**Background**

A toy brand wants a brick-built, remote-controlled armoured car with a turret and guns. Children of eight and up build it, drive it and take it apart again. The same box will also build a dinosaur, which is planned separately. The set is made under contract and sold beside brick sets that children already own.

**Goals**

- Drives at 0.4 m/s or more on a hard floor, never above 1 m/s, and climbs a 1 in 10 ramp.
- Turns within a circle of 1 m and runs straight again when the stick is released.
- Clears carpet by 10 mm.
- Runs for 0.5 h on a charge and recharges within 3 h.
- The child needs no tools or glue, and no joint takes more than 40 N to make or undo.
- Bears 30 N pressed down on its top over either axle, and a 5 N knock on anything that sticks out.

**Constraints**

- 50,000 sets a year.
- At most 230 mm long, 160 mm wide and 200 mm high, with moving parts in any position; at most 600 g.
- Fits the common brick system: 8 mm pitch; studs 4.8 mm across and 1.7 mm high; plates 3.2 mm and bricks 9.6 mm high; pin holes 4.9 mm in arms 7.8 mm thick; cross axles 4.75 mm; bars 3.2 mm.
- On-board supply 3.7 V nominal, charged from 5 V USB. The brand supplies the 2.4 GHz handset.
- Stops when the signal is lost.
- EN 71 and EN 62115: the battery can't be reached without a tool.
- Dry indoor use.
- Factory price at most US$16 packed, with tools written off over three years.
- The maker is a toy factory with a tool room, die casting, stamping, plastics moulding, vacuum forming, pad printing and packing lines. Motors, cells, electronics, springs, fasteners and cartons come from nearby suppliers.

# The design

**What the floor and the child ask**

1. **Load cases.** At the 600 g limit the car weighs 5.9 N, so the ramp takes 0.59 N on top of rolling drag. A 30 N press over one axle puts 30/2 + 1.5 = 16.5 N on each of its wheels. That press sizes the axles.

**Getting round in a hallway**

2. **Wheels and lock.** The wheelbase is 136 mm, the track 104 mm and the lock 25°. The turn radius is 136/tan 25° = 292 mm at the middle of the rear axle, which sweeps a circle of about 0.8 m. The tyres are 53 mm across. The lowest point is the 28.6 mm crown wheel on the rear axle, 26.5 − 14.3 = 12.2 mm off the floor. A 43 mm tyre would leave 7.2 mm and fail on carpet.

3. **Differential.** In that turn the rear wheels run at radii of 240 and 344 mm. A solid axle is cheaper, but it would scrub through a 43% difference and push the nose straight on. So there is a small bevel differential in a closed frame. The crown wheel is also the lid of its cage, which saves a piece.

4. **Rear axle.** Each half shaft is a cross axle with a section modulus of about 7 mm³. An extra beam stands close inboard of each rear wheel, so the overhang is 17.4 mm and the stress 16.5 × 17.4/7 = 41 MPa. Without that beam the overhang is 25.4 mm and the stress 60 MPa, too near the yield of acetal. A collar on each shaft is trapped between the frame and the beam beside it, so a wheel can't pull its shaft out.

**One closed box for everything electric**

5. **Power unit.** Separate boxes for cell, board and motors would leave the child to route leads, and each box would need its own screws. One housing of 79.8 × 39.8 × 39.8 mm holds them all. The motors point opposite ways, 16 mm apart in height. Their cans are 15 mm across the flats, so they overlap by 8.2 mm along the car with 1 mm between them. The drive shaft leaves at axle height and the steering shaft 16 mm above it.

6. **One gear motor, used twice.** The price rules out two special drives. Both use a stock size 130 motor and the same two planetary stages with 9, 12 and 33 teeth, (1 + 33/9)² = 21.8. The bevel pair adds 28/20. At 9,000 rpm free that gives 295 rpm and 0.82 m/s. One stage alone would give 3.8 m/s.
   - Stalled, the motor gives 2.9 mN m through the supply's resistance: 2.9 × 30.5 × 0.88³/26.5 = 2.3 N at the tyres.
   - The ramp adds about 0.2 A to an estimated 0.3 A of running current, against 0.8 A stalled.

7. **Steering by angle, with no spring.** A centring spring must turn standing tyres, which I estimate at 18 N mm. The motor would then need 36 N mm, about 0.26 A, to turn the wheels, and would have to hold the spring through every turn. Instead a ring magnet on the output faces a Hall sensor on the board, and the motor rests once the angle is reached.
   - A 12-tooth pinion moves a rack on 16 mm steering arms. Full lock is 16 sin 25°/6 = 65° at the magnet. Arms of 24 mm would need 97°, beyond the 90° where the reading turns back.
   - The drive gives 38 N mm lasting and 63 N mm at its current limit.

8. **Cell and leads.** A 350 mAh lithium polymer cell allows a mean of 0.7 A over half an hour. At 235 mA it takes 1.5 h plus the final taper. Seven short leads stay inside the housing, and the three plugs differ, so none fits another's socket.

**Joints that hold, yet come apart by hand**

9. **Beams below, bricks above.** A body of stacked bricks alone would hold by stud friction, which a knock undoes. So the chassis is made of beams joined by pins whose lips catch in counterbores. Studs carry only the roof, turret and trim.
   - Pins and axles are acetal, which springs and slides. Beams and panels are ABS, which holds a close size.
   - Pins are 4.98 mm over slit limbs in 4.9 mm holes. Axle arms of 1.83 mm sit in 1.80 mm slots.
   - I estimate 15 N to push a pin in, 25 N to pull it out, and 20 to 30 N to slide an axle in a socket.
   - Beams, blocks and joiners grip an axle over only 2.6 mm, which takes 10 to 15 N. Over 5.2 mm, an axle that must slide through two fixed grips at once, as at the chin, would take 40 to 60 N and miss the 40 N.
   - Where the long side beams meet the power unit, and where the roof's base plate meets its pins, one place along the car is round and the others are slots with 0.2 mm of play each way, which take up the scatter in shrinkage.

10. **Gear materials.** Nylon planets, crown and spider run against acetal or brass, since unlike pairs wear better with little grease. The output journals are acetal in acetal, so they rely on the grease in the gear cases.

**Armour at a toy's price**

11. **Hollow panels, shared between sides.** Skins are about 1.3 mm. The side cover, arch, wing cap and cabin panel each fit both sides when turned round, and two wing moulds serve all four corners. The wings' inner sockets are set inboard to clear the turning tyres; I estimate 3.3 mm of clearance, or 1.4 mm with all play taken up.

12. **Guns.** Each barrel turns on a friction pin and stays where it is put, so it needs no third motor. Upright, the muzzles stand 114.5 + 58.9 = 173 mm high.
   - A 5 N knock sideways on a muzzle would put 5 × 47/3.3 = 71 MPa in a 3.23 mm ABS bar, above its yield. So the barrel is acetal and 4.8 mm thick up to the muzzle, 5 × 47/10.9 = 22 MPa. Its thin tip inside the muzzle bears 5 × 16/3.3 = 24 MPa, and the cross axle at its root 5 × 47/7 = 34 MPa.

**Making**

- All 93 plastic shapes are injection moulded. At 50,000 sets a year nothing slower meets the price.
- Beams part at their middle plane. Slides core most of the cross holes and sockets that lie square to the pull.
- Gripping faces must be held to 0.01 mm.
- Tyres are TPE, stripped off their core. Lenses and red lamps are polycarbonate.
- The board is two-layer FR4, 1.2 mm thick, reflowed; the legs of the switch and the USB socket are soldered afterwards.
- Bought: motors, brass pinions, magnet, cell, foam, connectors, switch and six tapping screws.

**Assembly and service**

- Factory: tape the cell into the left shell, lay in both gear motors, screw down the board and push the plugs home in full view. Put on the lid, which carries no wires, and close it with four screws. Fit the tyres to the rims.
- Child: rear axle and power unit first, then front axle, side frames, nose, wings and covers, tail, cabin, rails, roll bars and turret. The wheels go on last.
- Service: unpin the unit from the car; four screws then open it, and everything wired stays in one shell.

**Check against the brief**

- Size: met. As built it is 204 mm long, or 219 mm with the front rails swung forward; 136 mm wide, or 144 mm with the tyres at full lock; 173 mm high with guns upright. If both front rails are swung straight out on their pins by hand, the car is 159 mm wide. The horn that ends each rail is 12 mm long for that reason: 7 mm more would make the car 172 mm wide.
- Mass: 475 g estimated, to be weighed.
- Speed: 0.82 m/s free, 0.93 m/s on a freshly charged cell at 4.2 V, and about 0.82 × (1 − 0.3/0.8) = 0.5 m/s running; to be tested.
- Ramp and turning circle: enough by calculation, to be tested.
- Running straight: the steering drives back to centre, but with about 1.4° of free play each way. That allows a curve of 136/tan 1.4° = 5.6 m radius, 90 mm off line after 1 m, so the 4.7 mm king pins and smooth pins must fit their 4.9 mm holes more closely; to be tested.
- Carpet clearance: 12.2 mm as drawn, which leaves the hollow tyres 2.2 mm to flatten; their squash is to be measured.
- Run and charging time: enough by calculation, to be tested.
- No tools: met. Hand forces: a single pin, or an axle gripped by one piece, stays under 40 N by estimate, but a beam on six pins or an axle through several grips has to be worked on and off bit by bit; to be tested. Pulled straight, six pins would take 6 × 25 = 150 N. The brand must say whether 40 N counts for each pin, at 25 N, or for the whole beam, which would then need fewer or looser pins. An axle that must slide through two fixed grips at once, as at the chin, takes at most 2 × 15 = 30 N by estimate; samples must show that the axles hold with such short grips.
- Load on top: 41 MPa in the axles, against a yield of about 65 MPa; the whole car is to be tested. Knocks: enough by calculation in the barrels, 34 MPa at most with 5 N sideways on a muzzle; elsewhere to be tested. The pin that carries the gun then takes 5 × 59 = 295 N mm, and whether it holds is to be tested. With the gun upright, the turret's eight studs take 5 × 72 = 360 N mm; their hold must be worked out, and if it falls short the turret needs pinning down.
- Brick system: met as drawn, at the brief's sizes, with bars of 3.23 mm for grip. 3.7 V and USB supply: met.
- Loss of signal: the controller stops the car; to be tested.
- Battery access: screws only; EN 71 and EN 62115 are to be tested.
- Price: not costed, so US$16 stays open; the sum, with 93 moulds spread over 150,000 sets, is due before tools are ordered. The shared gear motor, stock motors and shared panels serve it.

Weak spots still open:
- The crown wheel is open to carpet fluff, hair and fingers. It needs a guard, which isn't in the model yet; below the wheel, guard and gap must share the 2.2 mm of spare carpet clearance with the tyres' squash.
- The 0.3 A running current is slightly above the 0.27 A I allow the motor for lasting use, so its heating must be worked out and tested; if it gets too hot, the bevel pair needs a higher ratio.
- The slanted sockets of the bent connectors are three alternating bridges, not closed tubes; their strength with 5 N on a horn is to be calculated.
- The grips depend on unusually accurate moulds; the tool room must first confirm the 0.01 mm.

design.py (build123d, millimetres) builds the pieces and their assembly, and ends with product, the parts list, where each made piece names the folder of its shop programs. Its other words: bodies: what moves as one, the first standing still; joins: how the copies of a body hold; joints: a tree, each at 0 in the pose drawn; stops: copies that meet at the end of a range; loops: pins that close a linkage; couples: gears, screws, belts and cables; rolls: how it runs on the floor; cables: drawn only; order: each copy with the way it comes from, and how far; show: about six seconds of the product at work; along: threaded on before the wire is fixed; yearly: how many are made in a year; spec: the ratings, loads, sizes and flows of such a product; drives: what moves each axis. Part 1 of 4:

FILE: design.py
"""Brick-built remote-controlled armoured car, the vehicle form of a two-in-one dinosaur kit."""

import functools
import math

from build123d import *


# ---- The pin-and-beam standard: 8 mm pitch, 4.9 pin holes, 4.75 cross axles, 3.2 bars.
# Axles, bars and studs grip by 0.03 to 0.04, which is all that ABS bears for good; those faces must be moulded to 0.01, not to the usual 0.1.
PITCH = 8
BEAM_W, BEAM_T = 7.5, 7.8
BEAM_R, FACE = BEAM_W / 2, BEAM_T / 2
DRAFT, SHUT_OFF = 0.7, 3.5  # degrees: on a piece, and where the halves of a mould shut on each other
INSIDE_R, RIB_ROOT_R = 0.65, 0.5  # in the inside corners of shells and panels, and at the roots of ribs
HOLE_D, CBORE_D, CBORE_DEPTH = 4.9, 6.1, 0.8
GRIP, LEAD_IN = 2.6, 0.15  # half the parallel length of a pin hole, but all that of a beam's or block's cross hole; and the flare at the mouth
POCKET_RING_R, POCKET_RIM, POCKET_DEPTH = 3.7, 1, 1.2
PIN_D, PIN_ROOT_D, SMOOTH_PIN_D, PIN_BORE, COLLAR_D, COLLAR_T = 4.98, 4.85, 4.7, 3.2, 5.9, 0.7
GATE_FLAT = 2.55  # from a pin's axis to the flat on its collar, which keeps the gate's mark clear of the counterbore
LIP_RAMP, LIP_LAND, LIP_ROOM_R, SLIT_W, SLIT_L = 0.15, 0.15, 2.8, 1, 6.4
LIP_D, LIP_W = 5.3, 4.7  # the lip is oval: across the slit, and along it
MIDDLE_SLOT_L, MIDDLE_GRIP_L, PIN_WAIST_D = 6.2, 2, 2.9
AXLE_D, AXLE_ARM, AXLE_SHORT, AXLE_CHAMFER = 4.75, 1.83, 0.2, 0.4
CROSS_ARM, CROSS_EASY = 1.8, 1.85  # one slot of a cross hole grips; the other lets the ring go oval, so that an axle slides with 20 to 30 N in a socket, and with half of that in a beam, block or joiner
AXLE_STOP_D = 5.7
DIMPLE_D, DIMPLE_DEPTH, GATE_POCKET_DEPTH = 2, 0.12, 0.6  # sinks a gear's gate mark below its face, and deeper where that face runs on another
BAR_D = 3.23
SOCKET_FLOOR, SOCKET_BRIDGE, SOCKET_MOUTH, SLEEVE_D, SLEEVE_RIB = 4, (6.9, 9.3), 11.9, 7.3, 4.4
WINDOW_L, WINDOW_W, EYE_WAIST_L, EYE_WAIST_DEPTH = 4.4, 1.1, 5.4, 0.35
BUSH_D, BUSH_WAIST, BUSH_FLANGE, HALF_BUSH_WAIST = 7.4, 7.1, 1.4, 6.8

# ---- The stud standard: 4.8 studs, 3.2 plates, 9.6 bricks
STUD_D, STUD_H, STUD_SEAT, TUBE_D, TUBE_BORE, PEG_D = 4.8, 1.7, 4.76, 6.56, 4.76, 3.22
PLATE_H, BRICK_H, BRICK_GAP, BRICK_ROOF = 3.2, 9.6, 0.1, 1.2
SLOT_PLAY = 0.2  # each way, in a slot that takes up the scatter of shrinkage between far pins and grips across its width
DECK_STUDS, DECK_SLOTS = (10, 6), (8 * PITCH, 4 * PITCH)  # the tubes on the four outer half pins are slotted
SLOPE_CURVE = [(-PITCH, 6.4), (0, 5.3), (PITCH, 2.3)]
WEDGE_NOTCHES = [(0, -PITCH), (PITCH, -PITCH - 0.8)]

# ---- Wheels and axles
TYRE_R, TYRE_HALF, CARCASS_R, LUGS = 26.5, 12.8, 24.3, 15
BEAD_STRETCH = 0.3  # the beads are stretched 2% onto the rim
LUG_PLAN = [(6, -0.5), (2.6, -0.5), (2, 1.2), (-2.4, 4.4), (-5.4, 9.2), (-6, 13.2), (-0.8, 13.2), (-1, 9.6), (0.8, 5.8), (4.2, 2.8), (6, 1.8)]
RIM_R, RIM_HALF, SEAT_R, FLANGE_T, HUB_IN, HUB_OUT, HUB_PLATE_R, RIM_RIBS = 15.5, 10, 14, 1.2, -11.9, 3.9, 6.5, 6
RIM_DIMPLE_R, RIM_DIMPLE_D = 9.4, 1.8
WHEELBASE, WHEEL_J, KING_PIN_J, STEERING_ARM, LOCK = 17, 6.5, 4, 2, 25  # in pitches; the lock in degrees

# ---- Gears
SPUR_ANGLE, BEVEL_ANGLE, FINE_ANGLE = 25, 20, 20  # the fine gears take the stock motor pinion's pressure angle
MODULE, PINION_TEETH, RACK_TEETH, BACKLASH = 1, 12, 10, 0.16
CROWN_TEETH, BEVEL_TEETH, SIDE_TEETH = 28, 20, 12
CAGE_IN, CAGE_R, CAGE_END, POST_W, BAR_SLOT_W, BAR_SLOT_L = 7.6, 10.6, 11.9, 9, 3.4, 18.4
CROWN_R, BEVEL_R, BEVEL_FRONT, BEVEL_BACK, BEVEL_HUB = 14.3, 10.8, 11, 15, 19.9
SIDE_R, SIDE_FRONT, SIDE_BACK = 6.7, 4.4, 7.4
FINE_MODULE, SUN_TEETH, PLANET_TEETH, PLANETS, FINE_BACKLASH = 0.5, 9, 12, 3, 0.06
RING_TEETH = SUN_TEETH + 2 * PLANET_TEETH
STAGE_RATIO = 1 + RING_TEETH / SUN_TEETH
ORBIT_R = FINE_MODULE * (SUN_TEETH + PLANET_TEETH) / 2
PLANET_W, PLANET_POST_D, CARRIER_R, CARRIER_T, END_PLAY = 3, 2, 7.2, 1.4, 0.15
# Where each gear is gated on a face: radius, and angle, which lies between the arms of a cross hole or behind a tooth
PINION_GATE, BEVEL_GATE, SIDE_GATE, CROWN_GATE, PLANET_GATE = (2.9, 45), (2.9, 45), (2.4, 45), (12, 45), (1.8, 0)
# Depths along a gear motor, from the face of the power unit inward
OUTPUT_DEPTH = 8
STAGE_2 = OUTPUT_DEPTH + CARRIER_T + END_PLAY
CARRIER_AT = STAGE_2 + PLANET_W + END_PLAY
STAGE_1 = CARRIER_AT + CARRIER_T + END_PLAY
PLATE_AT = STAGE_1 + PLANET_W + END_PLAY
MOTOR_AT = PLATE_AT + 1.6
CASE_R, CASE_SEAT_R, CASE_ROOM_R, CASE_FLOOR, NOSE_W, NOSE_NOTCH, NOTCH_PLAY = 10.1, 9, 7.7, 4, 10.4, 10.6, 0.05
OUTPUT_D, OUTPUT_BORE = 7.4, 7.65
KEY_W, KEY_TAIL, KEY_R = 6, 2, 9.8  # the motor plate's two keys lie in the case's rim and run on along the can's flats; they end short of it, with room for a gate's mark
MAGNET_D, MAGNET_BORE, MAGNET_T = 14, 9, 3  # on the steering's output, for the board's angle sensor
MAGNET_TURN = 90  # from the sensor to the north pole at straight ahead, so that the field changes its sign between left and right
CRUSH_RIBS, CRUSH_R, CRUSH = 6, 0.3, 0.05  # ribs on the magnet's seat, which yield where the brittle ring can't
MOTOR_D, MOTOR_FLATS, MOTOR_L, MOTOR_BOSS_D, MOTOR_TAIL = 20, 15, 25, 6.1, 2.3  # size 130
SHAFT_D, SHAFT_L, SHAFT_OUT = 2, 38, 9.4  # its standard shaft, and how far that stands out of the can
TAG_AT, TAG_L = (6, 3), 2

# ---- Power unit, about its own middle
UNIT_I, UNIT_K = 8.5, 1
UNIT_L, UNIT_H, UNIT_HALF, UNIT_WALL, RIB_T = 79.8, 39.8, 19.9, 1.6, 1.3
UNIT_ROOM = UNIT_HALF - UNIT_WALL
OUTPUT_Z = 8  # the steering output lies so far above the middle, the drive output so far below
UNIT_HOLES = [(-36, 16), (-4, 16), (36, 16), (-12, 8), (4, 8), (36, 8), (36, -8), (36, -16)]
UNIT_SLOTS = UNIT_HOLES[:2]  # the side beam's far pins stand in slots
UNIT_SCREWS = [(-35, -15), (-10, -15), (13, 15), (27, 15)]
BOSS_D, TOWER_D, HEAD_ROOM_D, PILOT_D, SCREW_HOLE_D, SCREW_SEAT, SPIGOT_H = 4.8, 7, 4.6, 1.7, 2.4, 3, 1.2
BAND_H, BAND_DEPTH = 9.5, 0.4
# The drive motor's two cradles; the steering motor's lie opposite. The thrust cradle stands behind the motor plate's keys.
CRADLE_X, THRUST_X, CRADLE_W, SADDLE_W = 5, UNIT_L / 2 - MOTOR_AT - KEY_TAIL - 0.8, 21.4, 5
SADDLES = [(s * CRADLE_X, -s * OUTPUT_Z) for s in (1, -1)]
CELL_SIZE, CELL_AT, CELL_SWELL = (17, 27, 10), (-22.5, -10.6), 1.3  # the length counts the protection circuit
PAD_T, CUSHION_W = 0.5, 4
BOARD_Y, BOARD_T = 11, 1.2
BOARD_OUTLINE = [(-30.5, -17.5), (-14.5, -17.5), (-14.5, -3.5), (-5.5, -3.5), (-5.5, -17.5), (31.5, -17.5), (31.5, 10), (23, 10), (23, 3.5), (17, 3.5),
                 (17, 11), (8.5, 11), (8.5, 3.5), (-16.5, 3.5), (-16.5, 11), (-37.5, 11), (-37.5, -10), (-30.5, -10)]
BOARD_SCREWS, BOARD_CORNER_R, BOARD_SLOT = [(-34.5, -6.5), (26.5, 6.5)], 1, (SADDLE_W + 1.2, 2.2)
SENSOR_AT = (OUTPUT_DEPTH - MAGNET_T / 2 - UNIT_L / 2, OUTPUT_Z)
USB_AT, SWITCH_AT, LAMP_AT = (-22.5, -12.5), (1.5, -14.4), (-28, -7)
CELL_SOCKET_AT, DRIVE_SOCKET_AT, STEER_SOCKET_AT = (-25, -1.5), (-0.5, -6.5), (13, 6.8)
SWITCH_SIZE, SWITCH_LEVER, SWITCH_LEVER_H, SWITCH_TRAVEL = (8.6, 4.4, 4.7), 2, 4, 2
PROP_SIZE, PROP_Z, PROP_GAP = (3, 2), -16.9, 0.1  # props behind the board take the push on the USB socket and the switch
PROPS_X = [USB_AT[0] - 4, USB_AT[0] + 4, SWITCH_AT[0] - 1]

# ---- Body panels, each about the hole that carries it
SKIN_T, BLADE_T, BLADE_UNDER = 1.3, 1.2, 3.1
BLADE_PLAN = [(-19.6, 5), (-19.6, 3), (-2, -2.8), (-2, 5)]
WING_CROWN, WING_EDGE, WING_DROP, CAP_DROP = 12, 27.8, 8.3, 5.4
WING_PLAN = [(3.9, 3.8), (-20, 3.8), (-31, -4), (-31, -17), (-27, -23), (-23, -27.8), (3.9, -27.8)]
WING_BOSS, WING_SOCKET_DEPTH = (-8, -24, -8), 7.7
# The blind holes along the wing by the way that they open, each with its floor and diameter. The socket toward the tyre lies a pitch inboard
# and ends level with the upright boss, clear of the tread at full lock; a second hole over each socket cores its block
WING_SOCKETS = {1: [(Vector(WING_BOSS) + (PITCH / 2, 0.1, 0), HOLE_D), (Vector(WING_BOSS) + (PITCH / 2 + 0.6, 1, 5.1), BAR_D)],
                -1: [(Vector(WING_BOSS) + (WING_SOCKET_DEPTH - BEAM_R, PITCH, up), HOLE_D) for up in (0, HOLE_D + SKIN_T)]}
ARCH_R, ARCH_CENTRE_Z, ARCH_FOOT_R, ARCH_FLARE, ARCH_PINS, ARCH_BOSS_R = 33.4, 36.4, 47, 8, 24, 4.5
ARCH_HALF = [(24, -3.75), (27, -1), (28.5, 4.5), (31.5, 5), (35.9, 12.5), (35.9, 19.8)]
COVER_PROFILE = [(3.8, 3.8), (-12, 3.8), (-20, -8.3), (-19.6, -10.5), (-12, -10.5), (3.8, -3.75)]
COVER_TOP_L, COVER_FOOT_L, COVER_VENTS, VENT_DEPTH = 40, 45, 3, 0.6
CABIN_CURVE = [(-4.2, -3.75), (-4.9, 4), (-0.6, 11.8)]
CABIN_PANEL_SIDE = [(-11.9, -3.75), (11.9, -3.75), (11.9, 11.8), (-11.9, 11.8)]
CABIN_FAIRING_SIDE = [(-19.9, -3.75), (16, -3.75), (18, 1.5), (12, 5.5), (3, 7), (-6, 10.7), (-19.9, 11.8)]
CABIN_SILL_Z, CABIN_NICHE_D, CABIN_NICHE_Z = -1, 4.4, 1.5  # the skin ends above the base, and is arched over the fairing's pin
BONNET_SIDE_T, BONNET_SIDE_FRONT, BONNET_SIDE_FOOT = 7.2, -20, -11.7
CHEEK_L, CHEEK_CURVE = 23.8, [(-15.1, 1.4), (-3, 6.1), (12, 8.2)]
CHEEK_SCOOP, SCOOP_DEPTH = [(0, BRICK_H), (7.5, 1.6), (9.5, 1.6), (9.5, BRICK_H)], 0.4
FANG_L, HORN_L, BARREL_L, BARREL_D, BARREL_RING_AT, AERIAL_L, AERIAL_LEAN = 19.5, 12, 51, 4.8, 23.5, 11, 42
TAIL_LAMP_D, LENS_SEAT_D, LENS_H = 15.8, 13.2, 3.4

# ---- Angles of the model
NOSE_ANGLE = math.degrees(math.atan2(1, 2))  # the bonnet pin then stands plumb over the chin's axle
BONNET_DROP = 7 * PITCH - math.hypot(3 * PITCH, 6 * PITCH)
WEDGE_ANGLE, VISOR_ANGLE, GUN_ANGLE, BEND, RAIL_ANGLE = 33, 33, 19, 22.5, 45

LOW = (Align.CENTER, Align.CENTER, Align.MIN)
HIGH = (Align.CENTER, Align.CENTER, Align.MAX)
ALONG_X, ALONG_Y = Rot(0, 90, 0), Rot(90, 0, 0)


def polar(r, angle):
    return r * math.cos(angle), r * math.sin(angle)


# ======== Features that the elements share

@functools.cache
def pin_hole():
    """A pin hole along z with a counterbore at each end for lip and collar."""
    r, floor = HOLE_D / 2, FACE - CBORE_DEPTH
    half = [(r, GRIP), (r + 0.05, floor), (CBORE_D / 2 - 0.05, floor), (CBORE_D / 2, PITCH / 2), (0, PITCH / 2)]
    with BuildPart() as hole:
        with BuildSketch(Plane.XZ):
            Polygon(*[(x, -z) for x, z in reversed(half)], *half, align=None)
        revolve(axis=Axis.Z)
    return hole.part


@functools.cache
def half_pin_hole():
    """Only the upper half of a pin hole."""
    return pin_hole().split(Plane.XY)


def two_sided(outline, half=FACE, angle=DRAFT):
    """A flat piece, drafted from its middle plane toward both faces; with a negative angle, a window through one."""
    with BuildPart() as flat:
        extrude(outline, amount=half, dir=(0, 0, 1))
        draft(flat.faces().filter_by(Plane.XY, reverse=True), Plane.XY, angle)
        mirror(about=Plane.XY)
    return flat.part


def rounded_room(room, mouth=Axis.Z, radius=INSIDE_R):
    """A hollow with all its corners rounded but those of its mouth, the lowest face along that axis."""
    return room.fillet(radius, room.edges() - [edge for face in room.faces().group_by(mouth)[0] for edge in face.edges()])


def inside_corner(edge, piece):
    """Whether two faces of the piece meet at this edge in a hollow of under 135 degrees."""
    middle = edge @ 0.5
    normals = [face.normal_at(middle) for face in piece.faces() if edge in face.edges()]
    return normals[0].get_angle(normals[-1]) > 45 and piece.is_inside(middle + (normals[0] - normals[-1]) * 0.05)


def cross_outline(flare, slot):
    with BuildSketch() as cross:
        Rectangle(HOLE_D + 2 * flare, slot + 2 * flare)
        Rectangle(CROSS_EASY + 2 * flare, HOLE_D + 2 * flare)
    return cross.sketch


@functools.cache
def cross_hole(low=-PITCH / 2, grip_low=-GRIP / 2, grip_high=GRIP / 2, high=PITCH / 2, slot=CROSS_ARM):
    """A hole for a cross axle along z: its slot along x grips between the two middle heights, and it flares toward the ends."""
    levels = {low: LEAD_IN, high: LEAD_IN, grip_low: 0, grip_high: 0}
    with BuildPart() as hole:
        loft([Plane.XY.offset(z) * cross_outline(levels[z], slot) for z in sorted(levels)], ruled=True)
    return hole.part


def socket(floor=SOCKET_FLOOR, mouth=SOCKET_MOUTH):
    """A blind cross hole along +x."""
    return ALONG_X * cross_hole(floor, floor, mouth - 1, mouth + 0.1)


@functools.cache
def beam_pockets():
    """The two shallow pockets between neighbouring holes."""
    with BuildPart() as pockets:
        with BuildSketch(Plane.XY.offset(PITCH / 2)):
            Rectangle(PITCH, BEAM_W - 2 * POCKET_RIM)
            with GridLocations(PITCH, 0, 2, 1):
                Circle(POCKET_RING_R, mode=Mode.SUBTRACT)
        extrude(amount=-POCKET_DEPTH, taper=2 * DRAFT)
        mirror(about=Plane.XY)
    return pockets.part


def drill_beam(holes, cross_holes=()):
    """Cuts holes at these grid places of the piece being built, and the pockets between neighbours."""
    with Locations(*[(PITCH * i, PITCH * j) for i, j in holes]):
        add(pin_hole(), mode=Mode.SUBTRACT)
    for i, j in cross_holes:
        add(Pos(PITCH * i, PITCH * j) * cross_hole(), mode=Mode.SUBTRACT)
    every = [*holes, *cross_holes]
    for di, dj in ((1, 0), (0, 1)):
        gaps = [Location((PITCH * (i + di / 2), PITCH * (j + dj / 2)), 90 * dj) for i, j in every if (i + di, j + dj) in every and (i, j, dj) != (0, 0, 1)]
        if gaps:
            with Locations(*gaps):
                add(beam_pockets(), mode=Mode.SUBTRACT)


def beam_outline(holes=1):
    """A round-ended arm from the origin along x."""
    with BuildSketch() as outline:
        if holes > 1:
            with Locations((PITCH * (holes - 1) / 2, 0)):
                SlotCenterToCenter(PITCH * (holes - 1), BEAM_W)
        else:
            Circle(BEAM_R)
    return outline.sketch


@functools.cache
def axle_rod(start, end):
    """A length of cross axle along x, chamfered at both ends."""
    r, c = AXLE_D / 2, AXLE_CHAMFER
    with BuildPart() as rod:
        with BuildSketch(Plane.XY * Rot(45, 0, 0)):
            Polygon((start, 0), (end, 0), (end, r - c), (end - c, r), (start + c, r), (start, r - c), align=None)
        revolve(axis=Axis.X)
        with BuildSketch(Plane.YZ.offset(start - 1)):
            Rectangle(PITCH, AXLE_ARM)
            Rectangle(AXLE_ARM, PITCH)
        extrude(amount=end - start + 2, mode=Mode.INTERSECT)
    return rod.part


def sleeve_outline():
    """The fluted section of a connector's arm."""
    with BuildSketch() as outline:
        Rectangle(PITCH, SLEEVE_RIB)
        Rectangle(SLEEVE_RIB, PITCH)
        Circle(SLEEVE_D / 2, mode=Mode.INTERSECT)
    return outline.sketch


def lipped_end(at, way, d):
    """Profile points of a pin's end in the module centred at x = at, from the root of its slit out to the tip.

    Only the springy limbs have the full diameter, and the lip has a ramp on each side: about 15 N push the pin in, and 25 pull it out for a rebuild."""
    foot = FACE - CBORE_DEPTH
    points = [(FACE - SLIT_L, PIN_ROOT_D / 2), (0, d / 2)] if d > PIN_ROOT_D else []
    points += [(foot, d / 2), (foot + LIP_RAMP, LIP_D / 2), (foot + LIP_RAMP + LIP_LAND, LIP_D / 2), (FACE, SMOOTH_PIN_D / 2), (FACE, PIN_BORE / 2)]
    return [(at + way * x, r) for x, r in points]


def middle_grip():
    """Profile points of the swelling in a long pin's second module."""
    return [(PITCH + x / 2, d / 2) for x, d in ((-MIDDLE_SLOT_L, PIN_ROOT_D), (-MIDDLE_GRIP_L, PIN_D), (MIDDLE_GRIP_L, PIN_D), (MIDDLE_SLOT_L, PIN_ROOT_D))]


def middle_slot(shift=0.0):
    """Lets the swelling spring."""
    with Locations((PITCH + shift, 0)):
        Box(MIDDLE_SLOT_L, SLIT_W, PITCH, mode=Mode.SUBTRACT)


def slit(at, way):
    """Parts the limbs, and fades the lip out beside the slit: it passes a hole once each limb has sprung in by 0.22."""
    with Locations((at + way * FACE, 0)):
        Box(2 * SLIT_L, SLIT_W, PITCH, mode=Mode.SUBTRACT)
    with BuildSketch(Plane.YZ.offset(at + way * (FACE - CBORE_DEPTH))) as beside:
        Rectangle(PITCH, PITCH)
        SlotOverall(LIP_D + 0.04, LIP_W, mode=Mode.SUBTRACT)
    extrude(beside.sketch, amount=way * PITCH, mode=Mode.SUBTRACT)


def gate_point(gate, z):
    r, angle = gate
    return (*polar(r, math.radians(angle)), z)


def gate_pocket(gate, z, depth=DIMPLE_DEPTH):
    """The room that sinks a gate's mark below a face."""
    with BuildPart() as pocket:
        with BuildSketch(Plane(gate_point(gate, z))):
            Circle(DIMPLE_D / 2)
        extrude(amount=-depth, taper=30 if depth > DIMPLE_DEPTH else 0)
    return pocket.part


# ======== Beams, frames and cross blocks

def make_beam(holes):
    with BuildPart() as beam:
        extrude(beam_outline(holes), amount=FACE, both=True, taper=DRAFT)
        drill_beam([(i, 0) for i in range(holes)])
    return beam.part


def make_lever():
    """Two modules long: a cross hole and a pin hole."""
    with BuildPart() as lever:
        extrude(beam_outline(2), amount=FACE, both=True, taper=DRAFT)
        drill_beam([(1, 0)], [(0, 0)])
    return lever.part


def make_bent_beam(long, short):
    """A right-angled beam; the 4 by 2 has a cross hole at the tip of its long arm."""
    places = [(0, j) for j in range(1, short)] + [(i, 0) for i in range(long)]
    with BuildPart() as beam:
        with BuildSketch() as outline:
            x, y = PITCH * (long - 1) + BEAM_R, PITCH * (short - 1) + BEAM_R
            Polygon((-BEAM_R, -BEAM_R), (x, -BEAM_R), (x, BEAM_R), (BEAM_R, BEAM_R), (BEAM_R, y), (-BEAM_R, y), align=None)
            fillet(outline.vertices().sort_by_distance((BEAM_R, BEAM_R, 0))[1:], BEAM_R - 0.1)
        add(two_sided(outline.sketch))
        drill_beam(*((places[:-1], places[-1:]) if short == 2 else (places,)))
    return beam.part


def side_hole(at, lip_groove=True):
    """Cuts a pin hole square to the pull, its counterbore toward local +z; the far counterbore is a groove that runs along the pull."""
    floor = FACE - CBORE_DEPTH
    add(at * half_pin_hole(), mode=Mode.SUBTRACT)
    with Locations(at):
        Cylinder(HOLE_D / 2, PITCH / 2, align=HIGH, mode=Mode.SUBTRACT)
    if lip_groove:
        centre = at * Pos(0, 0, -floor - CBORE_DEPTH)
        with BuildSketch(Plane((centre.position.X, centre.position.Y, centre.position.Z + (FACE + 0.1 if lip_groove == "through" else LIP_ROOM_R)))) as groove:
            Rectangle(CBORE_D, 2 * CBORE_DEPTH)
        extrude(groove.sketch, amount=-PITCH - 1, taper=-DRAFT, mode=Mode.SUBTRACT)


FRAME_SIDE_HOLES = [(Location((PITCH * i, 2 * PITCH * s, 0), (-90 * s, 0, 0)), "through" if i else False) for s in (1, -1) for i in (-2, 0, 2)]
FRAME_END_HOLES = [(Location((3 * PITCH * s, PITCH * j, 0), (0, 90 * s, 0)), False) for s in (1, -1) for j in (-1, 0, 1)]


def make_frame():
    """The 7 by 5 frame round the differential"""
    with BuildPart() as frame:
        with BuildSketch():
            RectangleRounded(6 * PITCH + BEAM_W, 4 * PITCH + BEAM_T, BEAM_R)
            RectangleRounded(6 * PITCH - BEAM_W, 4 * PITCH - BEAM_T, 0.5, mode=Mode.SUBTRACT)
        extrude(amount=FACE, both=True, taper=DRAFT)
        with GridLocations(2 * PITCH, 4 * PITCH, 4, 2):
            add(pin_hole(), mode=Mode.SUBTRACT)
        for at, groove in FRAME_SIDE_HOLES + FRAME_END_HOLES:
            side_hole(at, groove)
    return frame.part


def cross_eye():
    """Rounds the end of the piece being built about y, sinks it between two rims, and cuts the cross hole and its windows."""
    with BuildSketch(Plane.XZ) as corners:
        with Locations((-FACE, 0)):
            Rectangle(BEAM_T, 2 * PITCH)
        Circle(BEAM_R, mode=Mode.SUBTRACT)
    extrude(corners.sketch, amount=PITCH, both=True, mode=Mode.SUBTRACT)
    with BuildSketch(Plane.XZ) as waist:
        with Locations((2 - PITCH / 2, 0)):
            Rectangle(PITCH, 2 * PITCH)
        with Locations((PITCH / 2, 0)):
            SlotCenterToCenter(PITCH, BEAM_W - 2 * EYE_WAIST_DEPTH, mode=Mode.SUBTRACT)
    extrude(waist.sketch, amount=EYE_WAIST_L / 2, both=True, mode=Mode.SUBTRACT)
    add(ALONG_Y * cross_hole(), mode=Mode.SUBTRACT)
    with BuildSketch() as window:
        Rectangle(WINDOW_W, WINDOW_L)
    add(two_sided(window.sketch, PITCH / 2, -2 * DRAFT), mode=Mode.SUBTRACT)


def make_cross_block(pin_holes):
    """A cross hole along y, and one or two pin holes along z."""
    with BuildPart() as block:
        with BuildSketch():
            add(beam_outline(pin_holes + 1))
            with Locations((-0.1, 0)):
                Rectangle(BEAM_T, BEAM_W)
        extrude(amount=FACE, both=True, taper=DRAFT)
        cross_eye()
        drill_beam([(i + 1, 0) for i in range(pin_holes)])
    return block.part


def make_lamp_block():
    """A cross hole under a pair of pin holes."""
    with BuildPart() as block:
        with BuildSketch() as outline:
            with Locations((PITCH, 0)):
                SlotCenterToCenter(PITCH, BEAM_W, rotation=90)
            with Locations((1, 0)):
                Rectangle(PITCH + 2, BEAM_W)
        add(two_sided(outline.sketch))
        cross_eye()
        drill_beam([(1, -0.5), (1, 0.5)])
    return block.part


# ======== Pins, axles and bushes, along x from the middle of their first module

def gate_flat(collar):
    with Locations((collar, GATE_FLAT)):
        Box(3 * COLLAR_T, COLLAR_D, COLLAR_D, align=(Align.CENTER, Align.MIN, Align.CENTER), mode=Mode.SUBTRACT)


def make_pin(modules=2, d=PIN_D):
    """Friction pin, or with a smaller d the smooth one; the collar follows the first module."""
    last, collar, root, long = PITCH * (modules - 1), PITCH / 2, min(d, PIN_ROOT_D) / 2, modules > 2
    waist = [(last / 2, PIN_WAIST_D / 2)] if long else []  # draft for the long core pins
    with BuildPart() as pin:
        with BuildSketch():
            Polygon(*reversed(lipped_end(0, -1, d)), (collar - COLLAR_T, root), (collar - COLLAR_T, COLLAR_D / 2), (collar + COLLAR_T, COLLAR_D / 2),
                    (collar + COLLAR_T, root), *(middle_grip() if long else []), *lipped_end(last, 1, d), *waist, align=None)
        revolve(axis=Axis.X)
        gate_flat(collar)
        slit(0, -1)
        slit(last, 1)
        if long:
            middle_slot()
    return pin.part


def make_axle_pin(pin_modules=1, axle_modules=1):
    collar, long = PITCH * (pin_modules - 1) + FACE, pin_modules > 1
    with BuildPart() as pin:
        with BuildSketch():
            Polygon(*reversed(lipped_end(0, -1, PIN_D)), *(middle_grip()[:-1] if long else []), (collar - COLLAR_T, PIN_ROOT_D / 2),
                    (collar - COLLAR_T, COLLAR_D / 2), (collar, COLLAR_D / 2), (collar, 0), (collar - 1.2, 0), (collar - 1.2, PIN_WAIST_D / 2), align=None)
        revolve(axis=Axis.X)
        gate_flat(collar)
        add(axle_rod(collar - 1, PITCH * (pin_modules + axle_modules - 0.5) - AXLE_SHORT))
        slit(0, -1)
        if long:
            middle_slot(-0.6)
    return pin.part


def half_pin_outline():
    """A pin that ends in a stud, from the tip of its bore round the outside."""
    return [*reversed(lipped_end(0, -1, PIN_D)), (FACE - COLLAR_T, PIN_ROOT_D / 2), (FACE - COLLAR_T, COLLAR_D / 2), (FACE, COLLAR_D / 2),
            (FACE, STUD_D / 2), (PITCH / 2 + STUD_H, STUD_D / 2), (PITCH / 2 + STUD_H, PIN_BORE / 2)]


def make_half_pin():
    with BuildPart() as pin:
        with BuildSketch():
            Polygon(*half_pin_outline(), align=None)
        revolve(axis=Axis.X)
        gate_flat(FACE)
        slit(0, -1)
    return pin.part


def make_axle(modules):
    with BuildPart() as axle:
        add(axle_rod(AXLE_SHORT - PITCH / 2, PITCH * (modules - 0.5) - AXLE_SHORT))
    return axle.part


def make_half_shaft():
    """Seven modules long, with a collar after the second that is shut in between the counterbores of frame and beam"""
    with BuildPart() as axle:
        add(make_axle(7))
        with Locations((1.5 * PITCH, 0)):
            Cylinder(AXLE_STOP_D / 2, 2 * COLLAR_T, rotation=(0, 90, 0))
    return axle.part


def make_stub_axle():
    """Four modules long, with a head that lies in the knuckle's counterbore."""
    with BuildPart() as axle:
        add(axle_rod(-FACE - 0.3, 3.5 * PITCH - AXLE_SHORT))
        with BuildSketch(Plane.YZ.offset(COLLAR_T - FACE)):
            Circle(AXLE_STOP_D / 2)
        extrude(amount=-1)
    return axle.part


def make_bush():
    with BuildPart() as bush:
        with BuildSketch():
            Rectangle(BEAM_T, BUSH_D / 2, align=(Align.CENTER, Align.MIN))
            with Locations((0, BUSH_WAIST / 2)):
                Rectangle(BEAM_T - 2 * BUSH_FLANGE, 1, align=(Align.CENTER, Align.MIN), mode=Mode.SUBTRACT)
        revolve(axis=Axis.X)
        add(ALONG_X * cross_hole(), mode=Mode.SUBTRACT)
    return bush.part


def make_half_bush():
    """Its axis is z; a shallow groove runs round it."""
    half = FACE / 2 - 0.05
    with BuildPart() as bush:
        Cylinder(BUSH_D / 2, 2 * half)
        fillet(bush.edges().filter_by(GeomType.CIRCLE), 0.3)
        with BuildSketch(Plane.XZ):
            with Locations((HALF_BUSH_WAIST / 2 + 2, 0)):
                Circle(2)
        revolve(axis=Axis.Z, mode=Mode.SUBTRACT)
        add(cross_hole(-2, -1.4, 1.4, 2), mode=Mode.SUBTRACT)
    return bush.part


def make_bar():
    """The differential's cross pin"""
    with BuildPart() as bar:
        Cylinder(BAR_D / 2, BAR_SLOT_L - 0.2, rotation=(0, 90, 0))
        chamfer(bar.edges().filter_by(GeomType.CIRCLE), 0.3)
    return bar.part


# ======== Connectors

@functools.cache
def connector_arm():
    with BuildPart() as arm:
        extrude(Plane.YZ * sleeve_outline(), amount=SOCKET_MOUTH + 1)
        with BuildSketch() as plan:
            Rectangle(2 * SOCKET_MOUTH, 2 * PITCH)
        add(two_sided(plan.sketch), mode=Mode.INTERSECT)
    return arm.part


def bridged_socket():
    """A slanted socket along +x, which the mould halves form since no slide runs that way. Three bridges hold the axle against bending
    both ways: one at the floor and one at the mouth on the side that shows, one between them on the other"""
    inner, outer = SOCKET_BRIDGE
    with BuildPart() as channel:
        for way, start, end in ((1, SOCKET_FLOOR, inner + 0.1), (-1, inner - 0.1, outer + 0.1), (1, outer - 0.1, 2 * PITCH)):
            for top, width in ((HOLE_D / 2, CROSS_ARM - 0.02), (CROSS_ARM / 2, AXLE_D - 0.06)):
                with BuildSketch(Plane.XY.offset(way * top)):
                    with Locations((start, 0)):
                        Rectangle(end - start, width, align=(Align.MIN, Align.CENTER))
                extrude(amount=-way * PITCH, taper=-DRAFT)
    return channel.part


def make_connector(angle=None):
    """An eye along z and a socket along +x, with a second socket at the angle."""
    turns = (0, angle) if angle else (0,)
    with BuildPart() as connector:
        extrude(beam_outline(), amount=FACE, both=True, taper=DRAFT)
        for turn in turns:
            add(Rot(0, 0, turn) * connector_arm())
        for turn in turns:
            add(Rot(0, 0, turn) * (bridged_socket() if turn % 90 else socket()), mode=Mode.SUBTRACT)
        add(pin_hole(), mode=Mode.SUBTRACT)
    return connector.part


def make_joiner():
    """Joins two axles in line; its origin is its middle."""
    with BuildPart() as joiner:
        extrude(Plane.YZ * sleeve_outline(), amount=PITCH - 0.1, both=True)
        add(ALONG_X * cross_hole(-PITCH, -GRIP - AXLE_SHORT, GRIP + AXLE_SHORT, PITCH), mode=Mode.SUBTRACT)
    return joiner.part


def make_elbow():
    """Sockets along +x and +y from the corner."""
    with BuildPart() as elbow:
        with BuildLine() as path:
            FilletPolyline((SOCKET_MOUTH, 0), (0, 0), (0, SOCKET_MOUTH), radius=6)
        with BuildSketch(Plane.YZ.offset(SOCKET_MOUTH)):
            Circle(BEAM_R)
        sweep(path=path.line)
        for turn in (0, 90):
            add(Rot(0, 0, turn) * socket(), mode=Mode.SUBTRACT)
    return elbow.part


def make_aerial_block():
    """Two pin holes, and a bar that leans back from the upper one."""
    with BuildPart() as block:
        extrude(beam_outline(2), amount=FACE, both=True, taper=DRAFT)
        with BuildSketch(Plane((PITCH, 0, 0), z_dir=(*polar(1, math.radians(AERIAL_LEAN)), 0))):
            Circle(BAR_D / 2)
        extrude(amount=AERIAL_L + 1)
        drill_beam([(0, 0), (1, 0)])
    return block.part


def make_barrel():
    """A stout bar with one module of cross axle, measured from the gun's pivot; only its tip, inside the muzzle, is thin. The ring halfway is moulded on"""
    with BuildPart() as barrel:
        add(axle_rod(SOCKET_FLOOR + AXLE_SHORT, SOCKET_MOUTH + 0.4))
        for d, start, end in ((BARREL_D, SOCKET_MOUTH, BARREL_L - PITCH), (BAR_D, BARREL_L - PITCH, BARREL_L)):
            with BuildSketch(Plane.YZ.offset(start)):
                Circle(d / 2)
            extrude(amount=end - start)
        chamfer(barrel.edges().filter_by(GeomType.CIRCLE).sort_by(Axis.X)[-1], 0.3)
        with Locations((BARREL_RING_AT, 0)):
            Cylinder(COLLAR_D / 2, 2 * COLLAR_T, rotation=(0, 90, 0))
    return barrel.part


def make_horn():
    """Its socket opens toward -x at the origin."""
    with BuildPart() as horn:
        with BuildSketch():
            with BuildLine():
                Polyline((HORN_L, 0.9), (HORN_L, 0), (0.1, 0), (0.1, BEAM_R - 0.1), (PITCH, BEAM_R - 0.15))
                TangentArc((PITCH, BEAM_R - 0.15), (HORN_L, 0.9), tangent=(1, 0))
            make_face()
        revolve(axis=Axis.X)
        add(Rot(0, 0, 180) * socket(-PITCH, -0.1), mode=Mode.SUBTRACT)
        with Locations((PITCH - 0.5, 0)):
            Cone(1.2, 0.9, 3, rotation=(0, 90, 0), align=LOW, mode=Mode.SUBTRACT)
    return horn.part


def make_fang():
    """A cross hole along y; the tooth runs along +x and is cored from behind."""
    with BuildPart() as fang:
        for x, wide, deep in ((0, BEAM_T - 0.4, BEAM_W - 0.4), (7, 7.3, 6.8), (14, 5.4, 5), (FANG_L, 2.4, 2.2)):
            with BuildSketch(Plane.YZ.offset(x)):
                RectangleRounded(wide, deep, 0.36 * deep)
        loft()
        Cylinder(BEAM_R, BEAM_T, rotation=(90, 0, 0))
        add(ALONG_Y * cross_hole(), mode=Mode.SUBTRACT)
        with BuildSketch(Plane.XY.offset(1.1)):
            Polygon((4.6, -1.8), (14, -1), (14, 1), (4.6, 1.8), align=None)
        extrude(amount=-FACE - 1.5, taper=-2, mode=Mode.SUBTRACT)
    return fang.part


# ======== Bricks and plates, standing on z = 0

def studs(places, z):
    with BuildSketch(Plane.XY.offset(z)) as circles:
        with Locations(*places):
            Circle(STUD_D / 2)
    extrude(circles.sketch, amount=STUD_H)


def stud_grid(nx, ny):
    return [(PITCH * (i - (nx - 1) / 2), PITCH * (j - (ny - 1) / 2)) for i in range(nx) for j in range(ny)]


@functools.cache
def brick_room(nx, ny, height):
    """The hollow under a brick, less the tubes or pegs that grip the studs below."""
    with BuildPart() as room:
        with BuildSketch():
            Rectangle(PITCH * (nx - 1) + STUD_SEAT, PITCH * (ny - 1) + STUD_SEAT)
            if nx > 1 and ny > 1:
                with Locations(*stud_grid(nx - 1, ny - 1)):
                    Circle(TUBE_D / 2, mode=Mode.SUBTRACT)
                    Circle(TUBE_BORE / 2)
            elif nx > 1:
                with Locations(*stud_grid(nx - 1, 1)):
                    Circle(PEG_D / 2, mode=Mode.SUBTRACT)
        extrude(amount=height - BRICK_ROOF, taper=DRAFT if height > PLATE_H else 0)
    return room.part


def brick_outline(nx, ny):
    with BuildSketch() as outline:
        Rectangle(PITCH * nx - 2 * BRICK_GAP, PITCH * ny - 2 * BRICK_GAP)
    return outline.sketch


def make_brick(nx, ny, height=PLATE_H, stud_rows=None):
    """A brick, plate or tile; stud_rows keeps only so many rows of studs, in the middle."""
    with BuildPart() as brick:
        extrude(brick_outline(nx, ny), amount=height, taper=DRAFT)
        add(brick_room(nx, ny, height), mode=Mode.SUBTRACT)
        if stud_rows != 0:
            studs(stud_grid(nx, stud_rows or ny), height)
    return brick.part


def make_deck_plate():
    """Its middle tubes set it on the half pins; the outer ones hold it across and down."""
    with BuildPart() as deck:
        add(make_brick(*DECK_STUDS))
        for width, mode in ((TUBE_D, Mode.ADD), (TUBE_BORE, Mode.SUBTRACT)):
            with BuildSketch():
                with GridLocations(*DECK_SLOTS, 2, 2):
                    SlotCenterToCenter(2 * SLOT_PLAY, width)
            extrude(amount=PLATE_H - BRICK_ROOF, mode=mode)
    return deck.part


def make_round_tile():
    with BuildPart() as tile:
        Cylinder(FACE, PLATE_H, align=LOW)
        fillet(tile.edges().sort_by(Axis.Z)[-1], 0.4)
        Cylinder(STUD_SEAT / 2, PLATE_H - BRICK_ROOF, align=LOW, mode=Mode.SUBTRACT)
    return tile.part


def under_arc(points, sink=0.0):
    """All that lies below an arc through three points (x, z), lowered by sink."""
    arc = [(x, z - sink) for x, z in points]
    with BuildPart() as below:
        with BuildSketch(Plane.XZ):
            with BuildLine():
                ThreePointArc(*arc)
                Polyline(arc[-1], (arc[-1][0], -PITCH), (arc[0][0], -PITCH), arc[0])
            make_face()
        extrude(amount=2 * PITCH, both=True)
    return below.part


def make_curved_slope():
    """Two by two, falling toward +x."""
    with BuildPart() as slope:
        extrude(brick_outline(2, 2), amount=BRICK_H, taper=DRAFT)
        add(under_arc(SLOPE_CURVE), mode=Mode.INTERSECT)
        add(rounded_room(brick_room(2, 2, BRICK_H) & under_arc(SLOPE_CURVE, BRICK_ROOF)), mode=Mode.SUBTRACT)
    return slope.part


def handed(piece, side, about=Plane.XZ):
    """The left-hand piece for side -1, its mirror image for side 1."""
    return piece if side < 0 else piece.mirror(about)


def make_wedge_plate(side=-1):
    """Three by two, about its middle stud, with two notches under the slanted edge."""
    end = 1.5 * PITCH - BRICK_GAP
    with BuildPart() as plate:
        with BuildSketch():
            Polygon((end, FACE), (-end, FACE), (-end, -FACE), (end, -end), align=None)
        extrude(amount=PLATE_H, taper=DRAFT)
        add(brick_room(3, 1, PLATE_H), mode=Mode.SUBTRACT)
        with Locations(*WEDGE_NOTCHES):
            Box(STUD_SEAT, STUD_SEAT + 1.6, PLATE_H - BRICK_ROOF, align=LOW, mode=Mode.SUBTRACT)
        studs(stud_grid(3, 1), PLATE_H)
    return handed(plate.part, side)


def make_hinge_plate():
    """A two-stud plate over a pin hole that runs along y through the origin."""
    under = FACE - PLATE_H
    with BuildPart() as plate:
        with Locations((-PITCH / 2, 0, under)):
            add(make_brick(2, 1))
        with BuildSketch(Plane.XY.offset(under)):
            Rectangle(BEAM_W, BEAM_T - 0.1)
        extrude(amount=PLATE_H - 0.5, taper=DRAFT)
        add(round_bottom(BEAM_W, BEAM_T - 0.1, under, "y"))
        add(ALONG_Y * pin_hole(), mode=Mode.SUBTRACT)
    return plate.part


def round_bottom(length, width, top, axis):
    """A drafted block that hangs from z = top, its underside rounded about x or y at z = 0."""
    with BuildPart() as block:
        with BuildSketch(Plane.XY.offset(top)):
            Rectangle(length, width)
        extrude(amount=-top - FACE, taper=DRAFT)
        with BuildSketch(Plane.XZ if axis == "y" else Plane.YZ):
            SlotCenterToCenter(max(length - BEAM_W, 0.2) if axis == "y" else 0.2, BEAM_W)
            Rectangle(2 * length + width, top + 1, align=(Align.CENTER, Align.MIN))
        extrude(amount=length + width, both=True, mode=Mode.INTERSECT)
    return block.part


def make_cheek_brick():
    """Three by one, notched at the front to clear the roll bar's cross tube."""
    with BuildPart() as brick:
        extrude(brick_outline(3, 1), amount=BRICK_H, taper=DRAFT)
        add(brick_room(3, 1, BRICK_H), mode=Mode.SUBTRACT)
        with Locations((-1.5 * PITCH, 0)):
            Box(PITCH + 0.4, 2 * PITCH, PLATE_H, mode=Mode.SUBTRACT)
        studs(stud_grid(3, 1)[1:], BRICK_H)
    return brick.part


def make_cheek(side=-1):
    """The turret's curved cheek, pointed toward -x; its origin is its middle stud seat."""
    half = CHEEK_L / 2
    with BuildPart() as cheek:
        with BuildSketch():
            Polygon((half, FACE), (-half - 3, FACE), (-half - 3, 2), (-half + 1, -FACE), (half, -FACE), align=None)
        extrude(amount=BRICK_H, taper=DRAFT)
        add(under_arc(CHEEK_CURVE), mode=Mode.INTERSECT)
        add(brick_room(3, 1, BRICK_H) & under_arc(CHEEK_CURVE, BRICK_ROOF), mode=Mode.SUBTRACT)
        with BuildSketch(Plane.XZ.offset(FACE - SCOOP_DEPTH).rotated((-DRAFT, 0, 0))):
            Polygon(*CHEEK_SCOOP, align=None)
        extrude(amount=2 * SCOOP_DEPTH, mode=Mode.SUBTRACT)
    return handed(cheek.part, side)


CORE_AXLE, CORE_PIVOT = (PITCH, 0, 5.6), (0, 0, 13.6)


def make_turret_core():
    """A four by two brick with a cross hole for the aerials and two lugs for the guns."""
    with BuildPart() as core:
        extrude(brick_outline(4, 2), amount=BRICK_H, taper=DRAFT)
        add(brick_room(4, 2, BRICK_H), mode=Mode.SUBTRACT)
        add(Pos(CORE_AXLE) * round_bottom(BEAM_W - 0.3, 2 * PITCH - 2, BRICK_H - CORE_AXLE[2] - 0.5, "y"))
        for s in (1, -1):
            add(Pos(0, s * (PITCH / 2 + 0.35), CORE_PIVOT[2]) * Rot(180, 0, 0) * round_bottom(BEAM_W, BEAM_T - 1, CORE_PIVOT[2] - BRICK_H + 0.3, "y"))
        for s in (1, -1):
            side_hole(Location((0, s * PITCH / 2, CORE_PIVOT[2]), (-90 * s, 0, 0)), False)
        add(Pos(CORE_AXLE) * ALONG_Y * cross_hole(-PITCH, 1 - PITCH, PITCH - 1, PITCH), mode=Mode.SUBTRACT)
        studs([(x, y) for x, y in stud_grid(4, 2) if abs(x) > PITCH], BRICK_H)
    return core.part


def make_bracket():
    """A thin foot on one stud, and an upright whose stud faces -x."""
    with BuildPart() as bracket:
        with Locations((PITCH / 2 + 0.1, 0)):
            Box(2.4, BEAM_T, BRICK_H + 0.2, align=(Align.MIN, Align.CENTER, Align.MIN))
        with BuildSketch(Plane.YZ.offset(PITCH / 2 + 0.1)):
            Rectangle(BEAM_T, STUD_H, align=(Align.CENTER, Align.MIN))
        extrude(amount=-PITCH, taper=DRAFT)
        Cylinder(STUD_SEAT / 2, 2 * STUD_H, mode=Mode.SUBTRACT)
        with BuildSketch(Plane.YZ.offset(PITCH / 2 + 0.1)):
            with Locations((0, BRICK_H + 0.2 - FACE)):
                Circle(STUD_D / 2)
        extrude(amount=-STUD_H)
    return bracket.part


# ======== Body panels, drawn for the left side in the car's axes

def under_wing(drop, sink=0.0):
    """All that lies below the wings' crowned skin, lowered by sink."""
    top, far = FACE - 0.1 - sink, 6 * PITCH
    with BuildPart() as below:
        with BuildSketch(Plane.YZ):
            with BuildLine():
                TangentArc((-WING_CROWN, top), (-WING_EDGE - 0.2, top - drop - 0.35 * sink), tangent=(-1, 0))
                Polyline((-WING_EDGE - 0.2, top - drop - 0.35 * sink), (-far, top - drop - 0.35 * sink), (-far, -far), (far, -far), (far, top), (-WING_CROWN, top))
            make_face()
        extrude(amount=far + PITCH, both=True)
    return below.part


def wing_recess():
    """The notch in the skin over the upright hole."""
    x, y, z = WING_BOSS
    with BuildPart() as recess:
        with BuildSketch(Plane.XY.offset(z + FACE - 0.2)):
            with Locations((x, y - 2)):
                SlotCenterToCenter(4, CBORE_D + 0.4, rotation=90)
        extrude(amount=PITCH)
        draft(recess.faces().filter_by(Plane.XY, reverse=True), Plane.XY.offset(z + FACE), -2)
    return recess.part


def make_wing(side=-1):
    """The wing over a wheel, about the last of its three pin holes."""
    x, y, z = WING_BOSS
    with BuildPart() as wing:
        with BuildSketch(Plane.XY.offset(-2 * PITCH)):
            Polygon(*WING_PLAN, align=None)
        extrude(amount=3 * PITCH)
        add(under_wing(WING_DROP, SKIN_T), mode=Mode.SUBTRACT)
        add(Pos(-PITCH, -0.1) * round_bottom(2 * PITCH + BEAM_W, BEAM_T - 0.2, FACE - 0.5, "y"))
        outer, inner = PITCH / 2 + WING_SOCKET_DEPTH, WING_SOCKET_DEPTH + SKIN_T
        add(Pos(x + outer / 2, y + 0.1, z) * round_bottom(outer, BEAM_W - 0.3, PITCH + 2, "x"))
        add(Pos(x + inner / 2 - BEAM_R, y + PITCH, z) * round_bottom(inner, BEAM_W - 0.3, PITCH + FACE, "x"))
        with BuildSketch(Plane.XY.offset(FACE)):
            with Locations((x + SKIN_T, y + PITCH / 2)):
                Rectangle(inner - 2, PITCH / 2)
        extrude(amount=z - FACE - 2, taper=DRAFT)  # ties the two blocks together
        with BuildSketch(Plane.XY.offset(FACE)):
            with Locations((-PITCH / 2, -PITCH)):
                Rectangle(SKIN_T, 1.25 * PITCH)
        extrude(amount=1 - BEAM_T, taper=DRAFT)  # a rib from the blocks to the row of pin holes
        with BuildSketch(Plane.XY.offset(z + PITCH + 2)):
            with Locations((x, y + 0.1)):
                Rectangle(CBORE_D + 2 * SKIN_T + 0.4, BEAM_W - 0.3)
        extrude(amount=GRIP - PITCH - 2, taper=DRAFT)  # the wall round the notch
        with BuildSketch(Plane.XY.offset(z + FACE)):
            with Locations((x, y)):
                Circle(BEAM_R)
        extrude(amount=-BEAM_T, taper=DRAFT)
        with BuildSketch(Plane.XY.offset(FACE)):
            with Locations((x, y + 1)):
                Circle(BEAM_R + 0.2)
        extrude(amount=z - 1.2, taper=DRAFT)
        add(under_wing(WING_DROP), mode=Mode.INTERSECT)
        for i in range(3):
            side_hole(Location((-PITCH * i, 0, 0), (-90, 0, 0)))
        add(Pos(WING_BOSS) * pin_hole(), mode=Mode.SUBTRACT)
        add(wing_recess(), mode=Mode.SUBTRACT)
        for way, holes in WING_SOCKETS.items():
            for floor, d in holes:
                with Locations(floor):
                    Cylinder(d / 2, PITCH + 2, rotation=(0, 90 * way, 0), align=LOW, mode=Mode.SUBTRACT)
    return handed(wing.part, side)


def make_wing_cap():
    """One module of the same crown, between front wing and arch."""
    with BuildPart() as cap:
        with Locations((0, FACE - 0.1, 0)):
            Box(BEAM_T, WING_EDGE + FACE - 0.1, 3 * PITCH, align=(Align.CENTER, Align.MAX, Align.CENTER))
        add(under_wing(CAP_DROP, SKIN_T + 0.4), mode=Mode.SUBTRACT)
        add(Pos(0, -0.1) * round_bottom(BEAM_W, BEAM_T - 0.2, FACE - 0.5, "y"))
        add(under_wing(CAP_DROP), mode=Mode.INTERSECT)
        side_hole(Location((0, 0, 0), (-90, 0, 0)))
    return cap.part


def behind_arch(sink=0.0):
    """All that lies inboard of the arch's flared skin, set back by sink."""
    lip, far = FACE + ARCH_FLARE - sink, 10 * PITCH
    with BuildPart() as behind:
        with BuildSketch(Plane.XY.offset(ARCH_CENTRE_Z)):
            with BuildLine():
                ThreePointArc((ARCH_R + 1.2 - sink / 2, -lip), (ARCH_R + 7 - sink / 2, 4.3 - lip), (ARCH_FOOT_R - sink / 2, sink - FACE))
                Polyline((ARCH_FOOT_R - sink / 2, sink - FACE), (far, sink - FACE), (far, far), (0, far), (0, -lip), (ARCH_R + 1.2 - sink / 2, -lip))
            make_face()
        revolve(axis=Axis((0, 0, ARCH_CENTRE_Z), (0, 1, 0)))
    return behind.part


def arch_scoop(end):
    """The hollow in the skin round a pin hole."""
    return Solid.make_cone(BEAM_R - 0.6, BEAM_R - 0.1, PITCH, Plane((end * ARCH_PINS, 0.05 - FACE, 0), z_dir=(0, -1, 0)))


def make_arch():
    """A wheel arch, used upside down as the side cradle; its origin lies midway between its pin holes."""
    outline = [*[(-x, z) for x, z in reversed(ARCH_HALF)], *ARCH_HALF]
    with BuildPart() as arch:
        with BuildSketch(Plane.XZ.offset(-PITCH)):
            Polygon(*outline, align=None)
        extrude(amount=3 * PITCH)
        add(behind_arch(SKIN_T), mode=Mode.SUBTRACT)
        with BuildSketch(Plane.XZ.offset(FACE + ARCH_FLARE)):
            with Locations((0, SKIN_T / 2 + 0.3 - BEAM_R)):
                Rectangle(2 * ARCH_PINS - 4, SKIN_T + 0.3)
            with Locations(*[(s * (ARCH_HALF[-1][0] - 1), 16.2) for s in (1, -1)]):
                Rectangle(SKIN_T + 0.3, 6.8)
        extrude(amount=-BEAM_T - ARCH_FLARE + 0.2, taper=DRAFT)
        with BuildSketch(Plane.XZ.offset(FACE + ARCH_FLARE)):
            with GridLocations(2 * ARCH_PINS, 0, 2, 1):
                Circle(ARCH_BOSS_R)
        extrude(amount=-BEAM_T - ARCH_FLARE, taper=DRAFT)
        add(behind_arch(), mode=Mode.INTERSECT)
        with Locations((0, 0, ARCH_CENTRE_Z)):
            Cylinder(ARCH_R, 4 * PITCH, rotation=(90, 0, 0), mode=Mode.SUBTRACT)
        within = arch.edges().filter_by_position(Axis.X, 1 - ARCH_HALF[-1][0], ARCH_HALF[-1][0] - 1).filter_by_position(Axis.Z, 1 - BEAM_R, ARCH_CENTRE_Z)
        fillet([edge for edge in within if edge.length > 2 and inside_corner(edge, arch.part)], INSIDE_R)  # where flange, bosses and tabs meet the skin
        for s in (1, -1):
            add(Pos(s * ARCH_PINS) * ALONG_Y * pin_hole(), mode=Mode.SUBTRACT)
            add(arch_scoop(s), mode=Mode.SUBTRACT)
    return arch.part


def cover_body(wall=0.0):
    """The side cover's outer shape, or with a wall the room inside it, which is open below and inboard."""
    (y0, top), (y1, _), (y2, z2), (_, foot) = COVER_PROFILE[:4]
    room = [(y0 + 1, top - wall), (y1 + 0.55 * wall, top - wall), (y2 + 1.2 * wall, z2), (y2 + 1.2 * wall, foot - 1), (y0 + 1, foot - 1)]
    lean = (COVER_FOOT_L - COVER_TOP_L) / 2 / (top - foot)
    with BuildPart() as body:
        with BuildSketch(Plane.YZ):
            Polygon(*(room if wall else COVER_PROFILE), align=None)
        extrude(amount=COVER_FOOT_L, both=True)
        with BuildSketch(Plane.XZ):
            ends = [(COVER_TOP_L / 2 + lean * (top - z) - 1.3 * wall, z) for z in (foot - 2, top + 1)]
            Polygon(*ends, *[(-x, z) for x, z in reversed(ends)], align=None)
        extrude(amount=4 * PITCH, both=True, mode=Mode.INTERSECT)
    return body.part

def make_side_cover():
    """About the point midway between its two pin holes; each end has slanted vent grooves."""
    (_, top), (y1, _), (y2, z2) = COVER_PROFILE[:3]
    slant = math.degrees(math.atan2(top - z2, y1 - y2))
    with BuildPart() as cover:
        add(cover_body())
        add(rounded_room(cover_body(SKIN_T)), mode=Mode.SUBTRACT)
        with BuildSketch(Plane.YZ) as vents:
            with Locations(*[(y1 - 0.2 + 3.4 * k, -2 + 0.3 * k) for k in range(COVER_VENTS)]):
                Rectangle(9.5, 1.7, rotation=slant)
        through = extrude(vents.sketch, amount=COVER_FOOT_L, both=True, mode=Mode.PRIVATE)
        for s in (1, -1):
            add((through & Pos(s * COVER_FOOT_L / 2) * Box(PITCH * 2, 6 * PITCH, 6 * PITCH, mode=Mode.PRIVATE)) - Pos(-s * VENT_DEPTH) * cover_body(), mode=Mode.SUBTRACT)
        for s in (1, -1):
            add(Pos(s * PITCH, -0.1) * round_bottom(BEAM_W, BEAM_T - 0.2, FACE - 0.5, "y"))
            side_hole(Location((s * PITCH, 0, 0), (-90, 0, 0)))
    return cover.part


def blade_outline():
    with BuildSketch() as outline:
        Polygon(*BLADE_PLAN, align=None)
    return outline.sketch
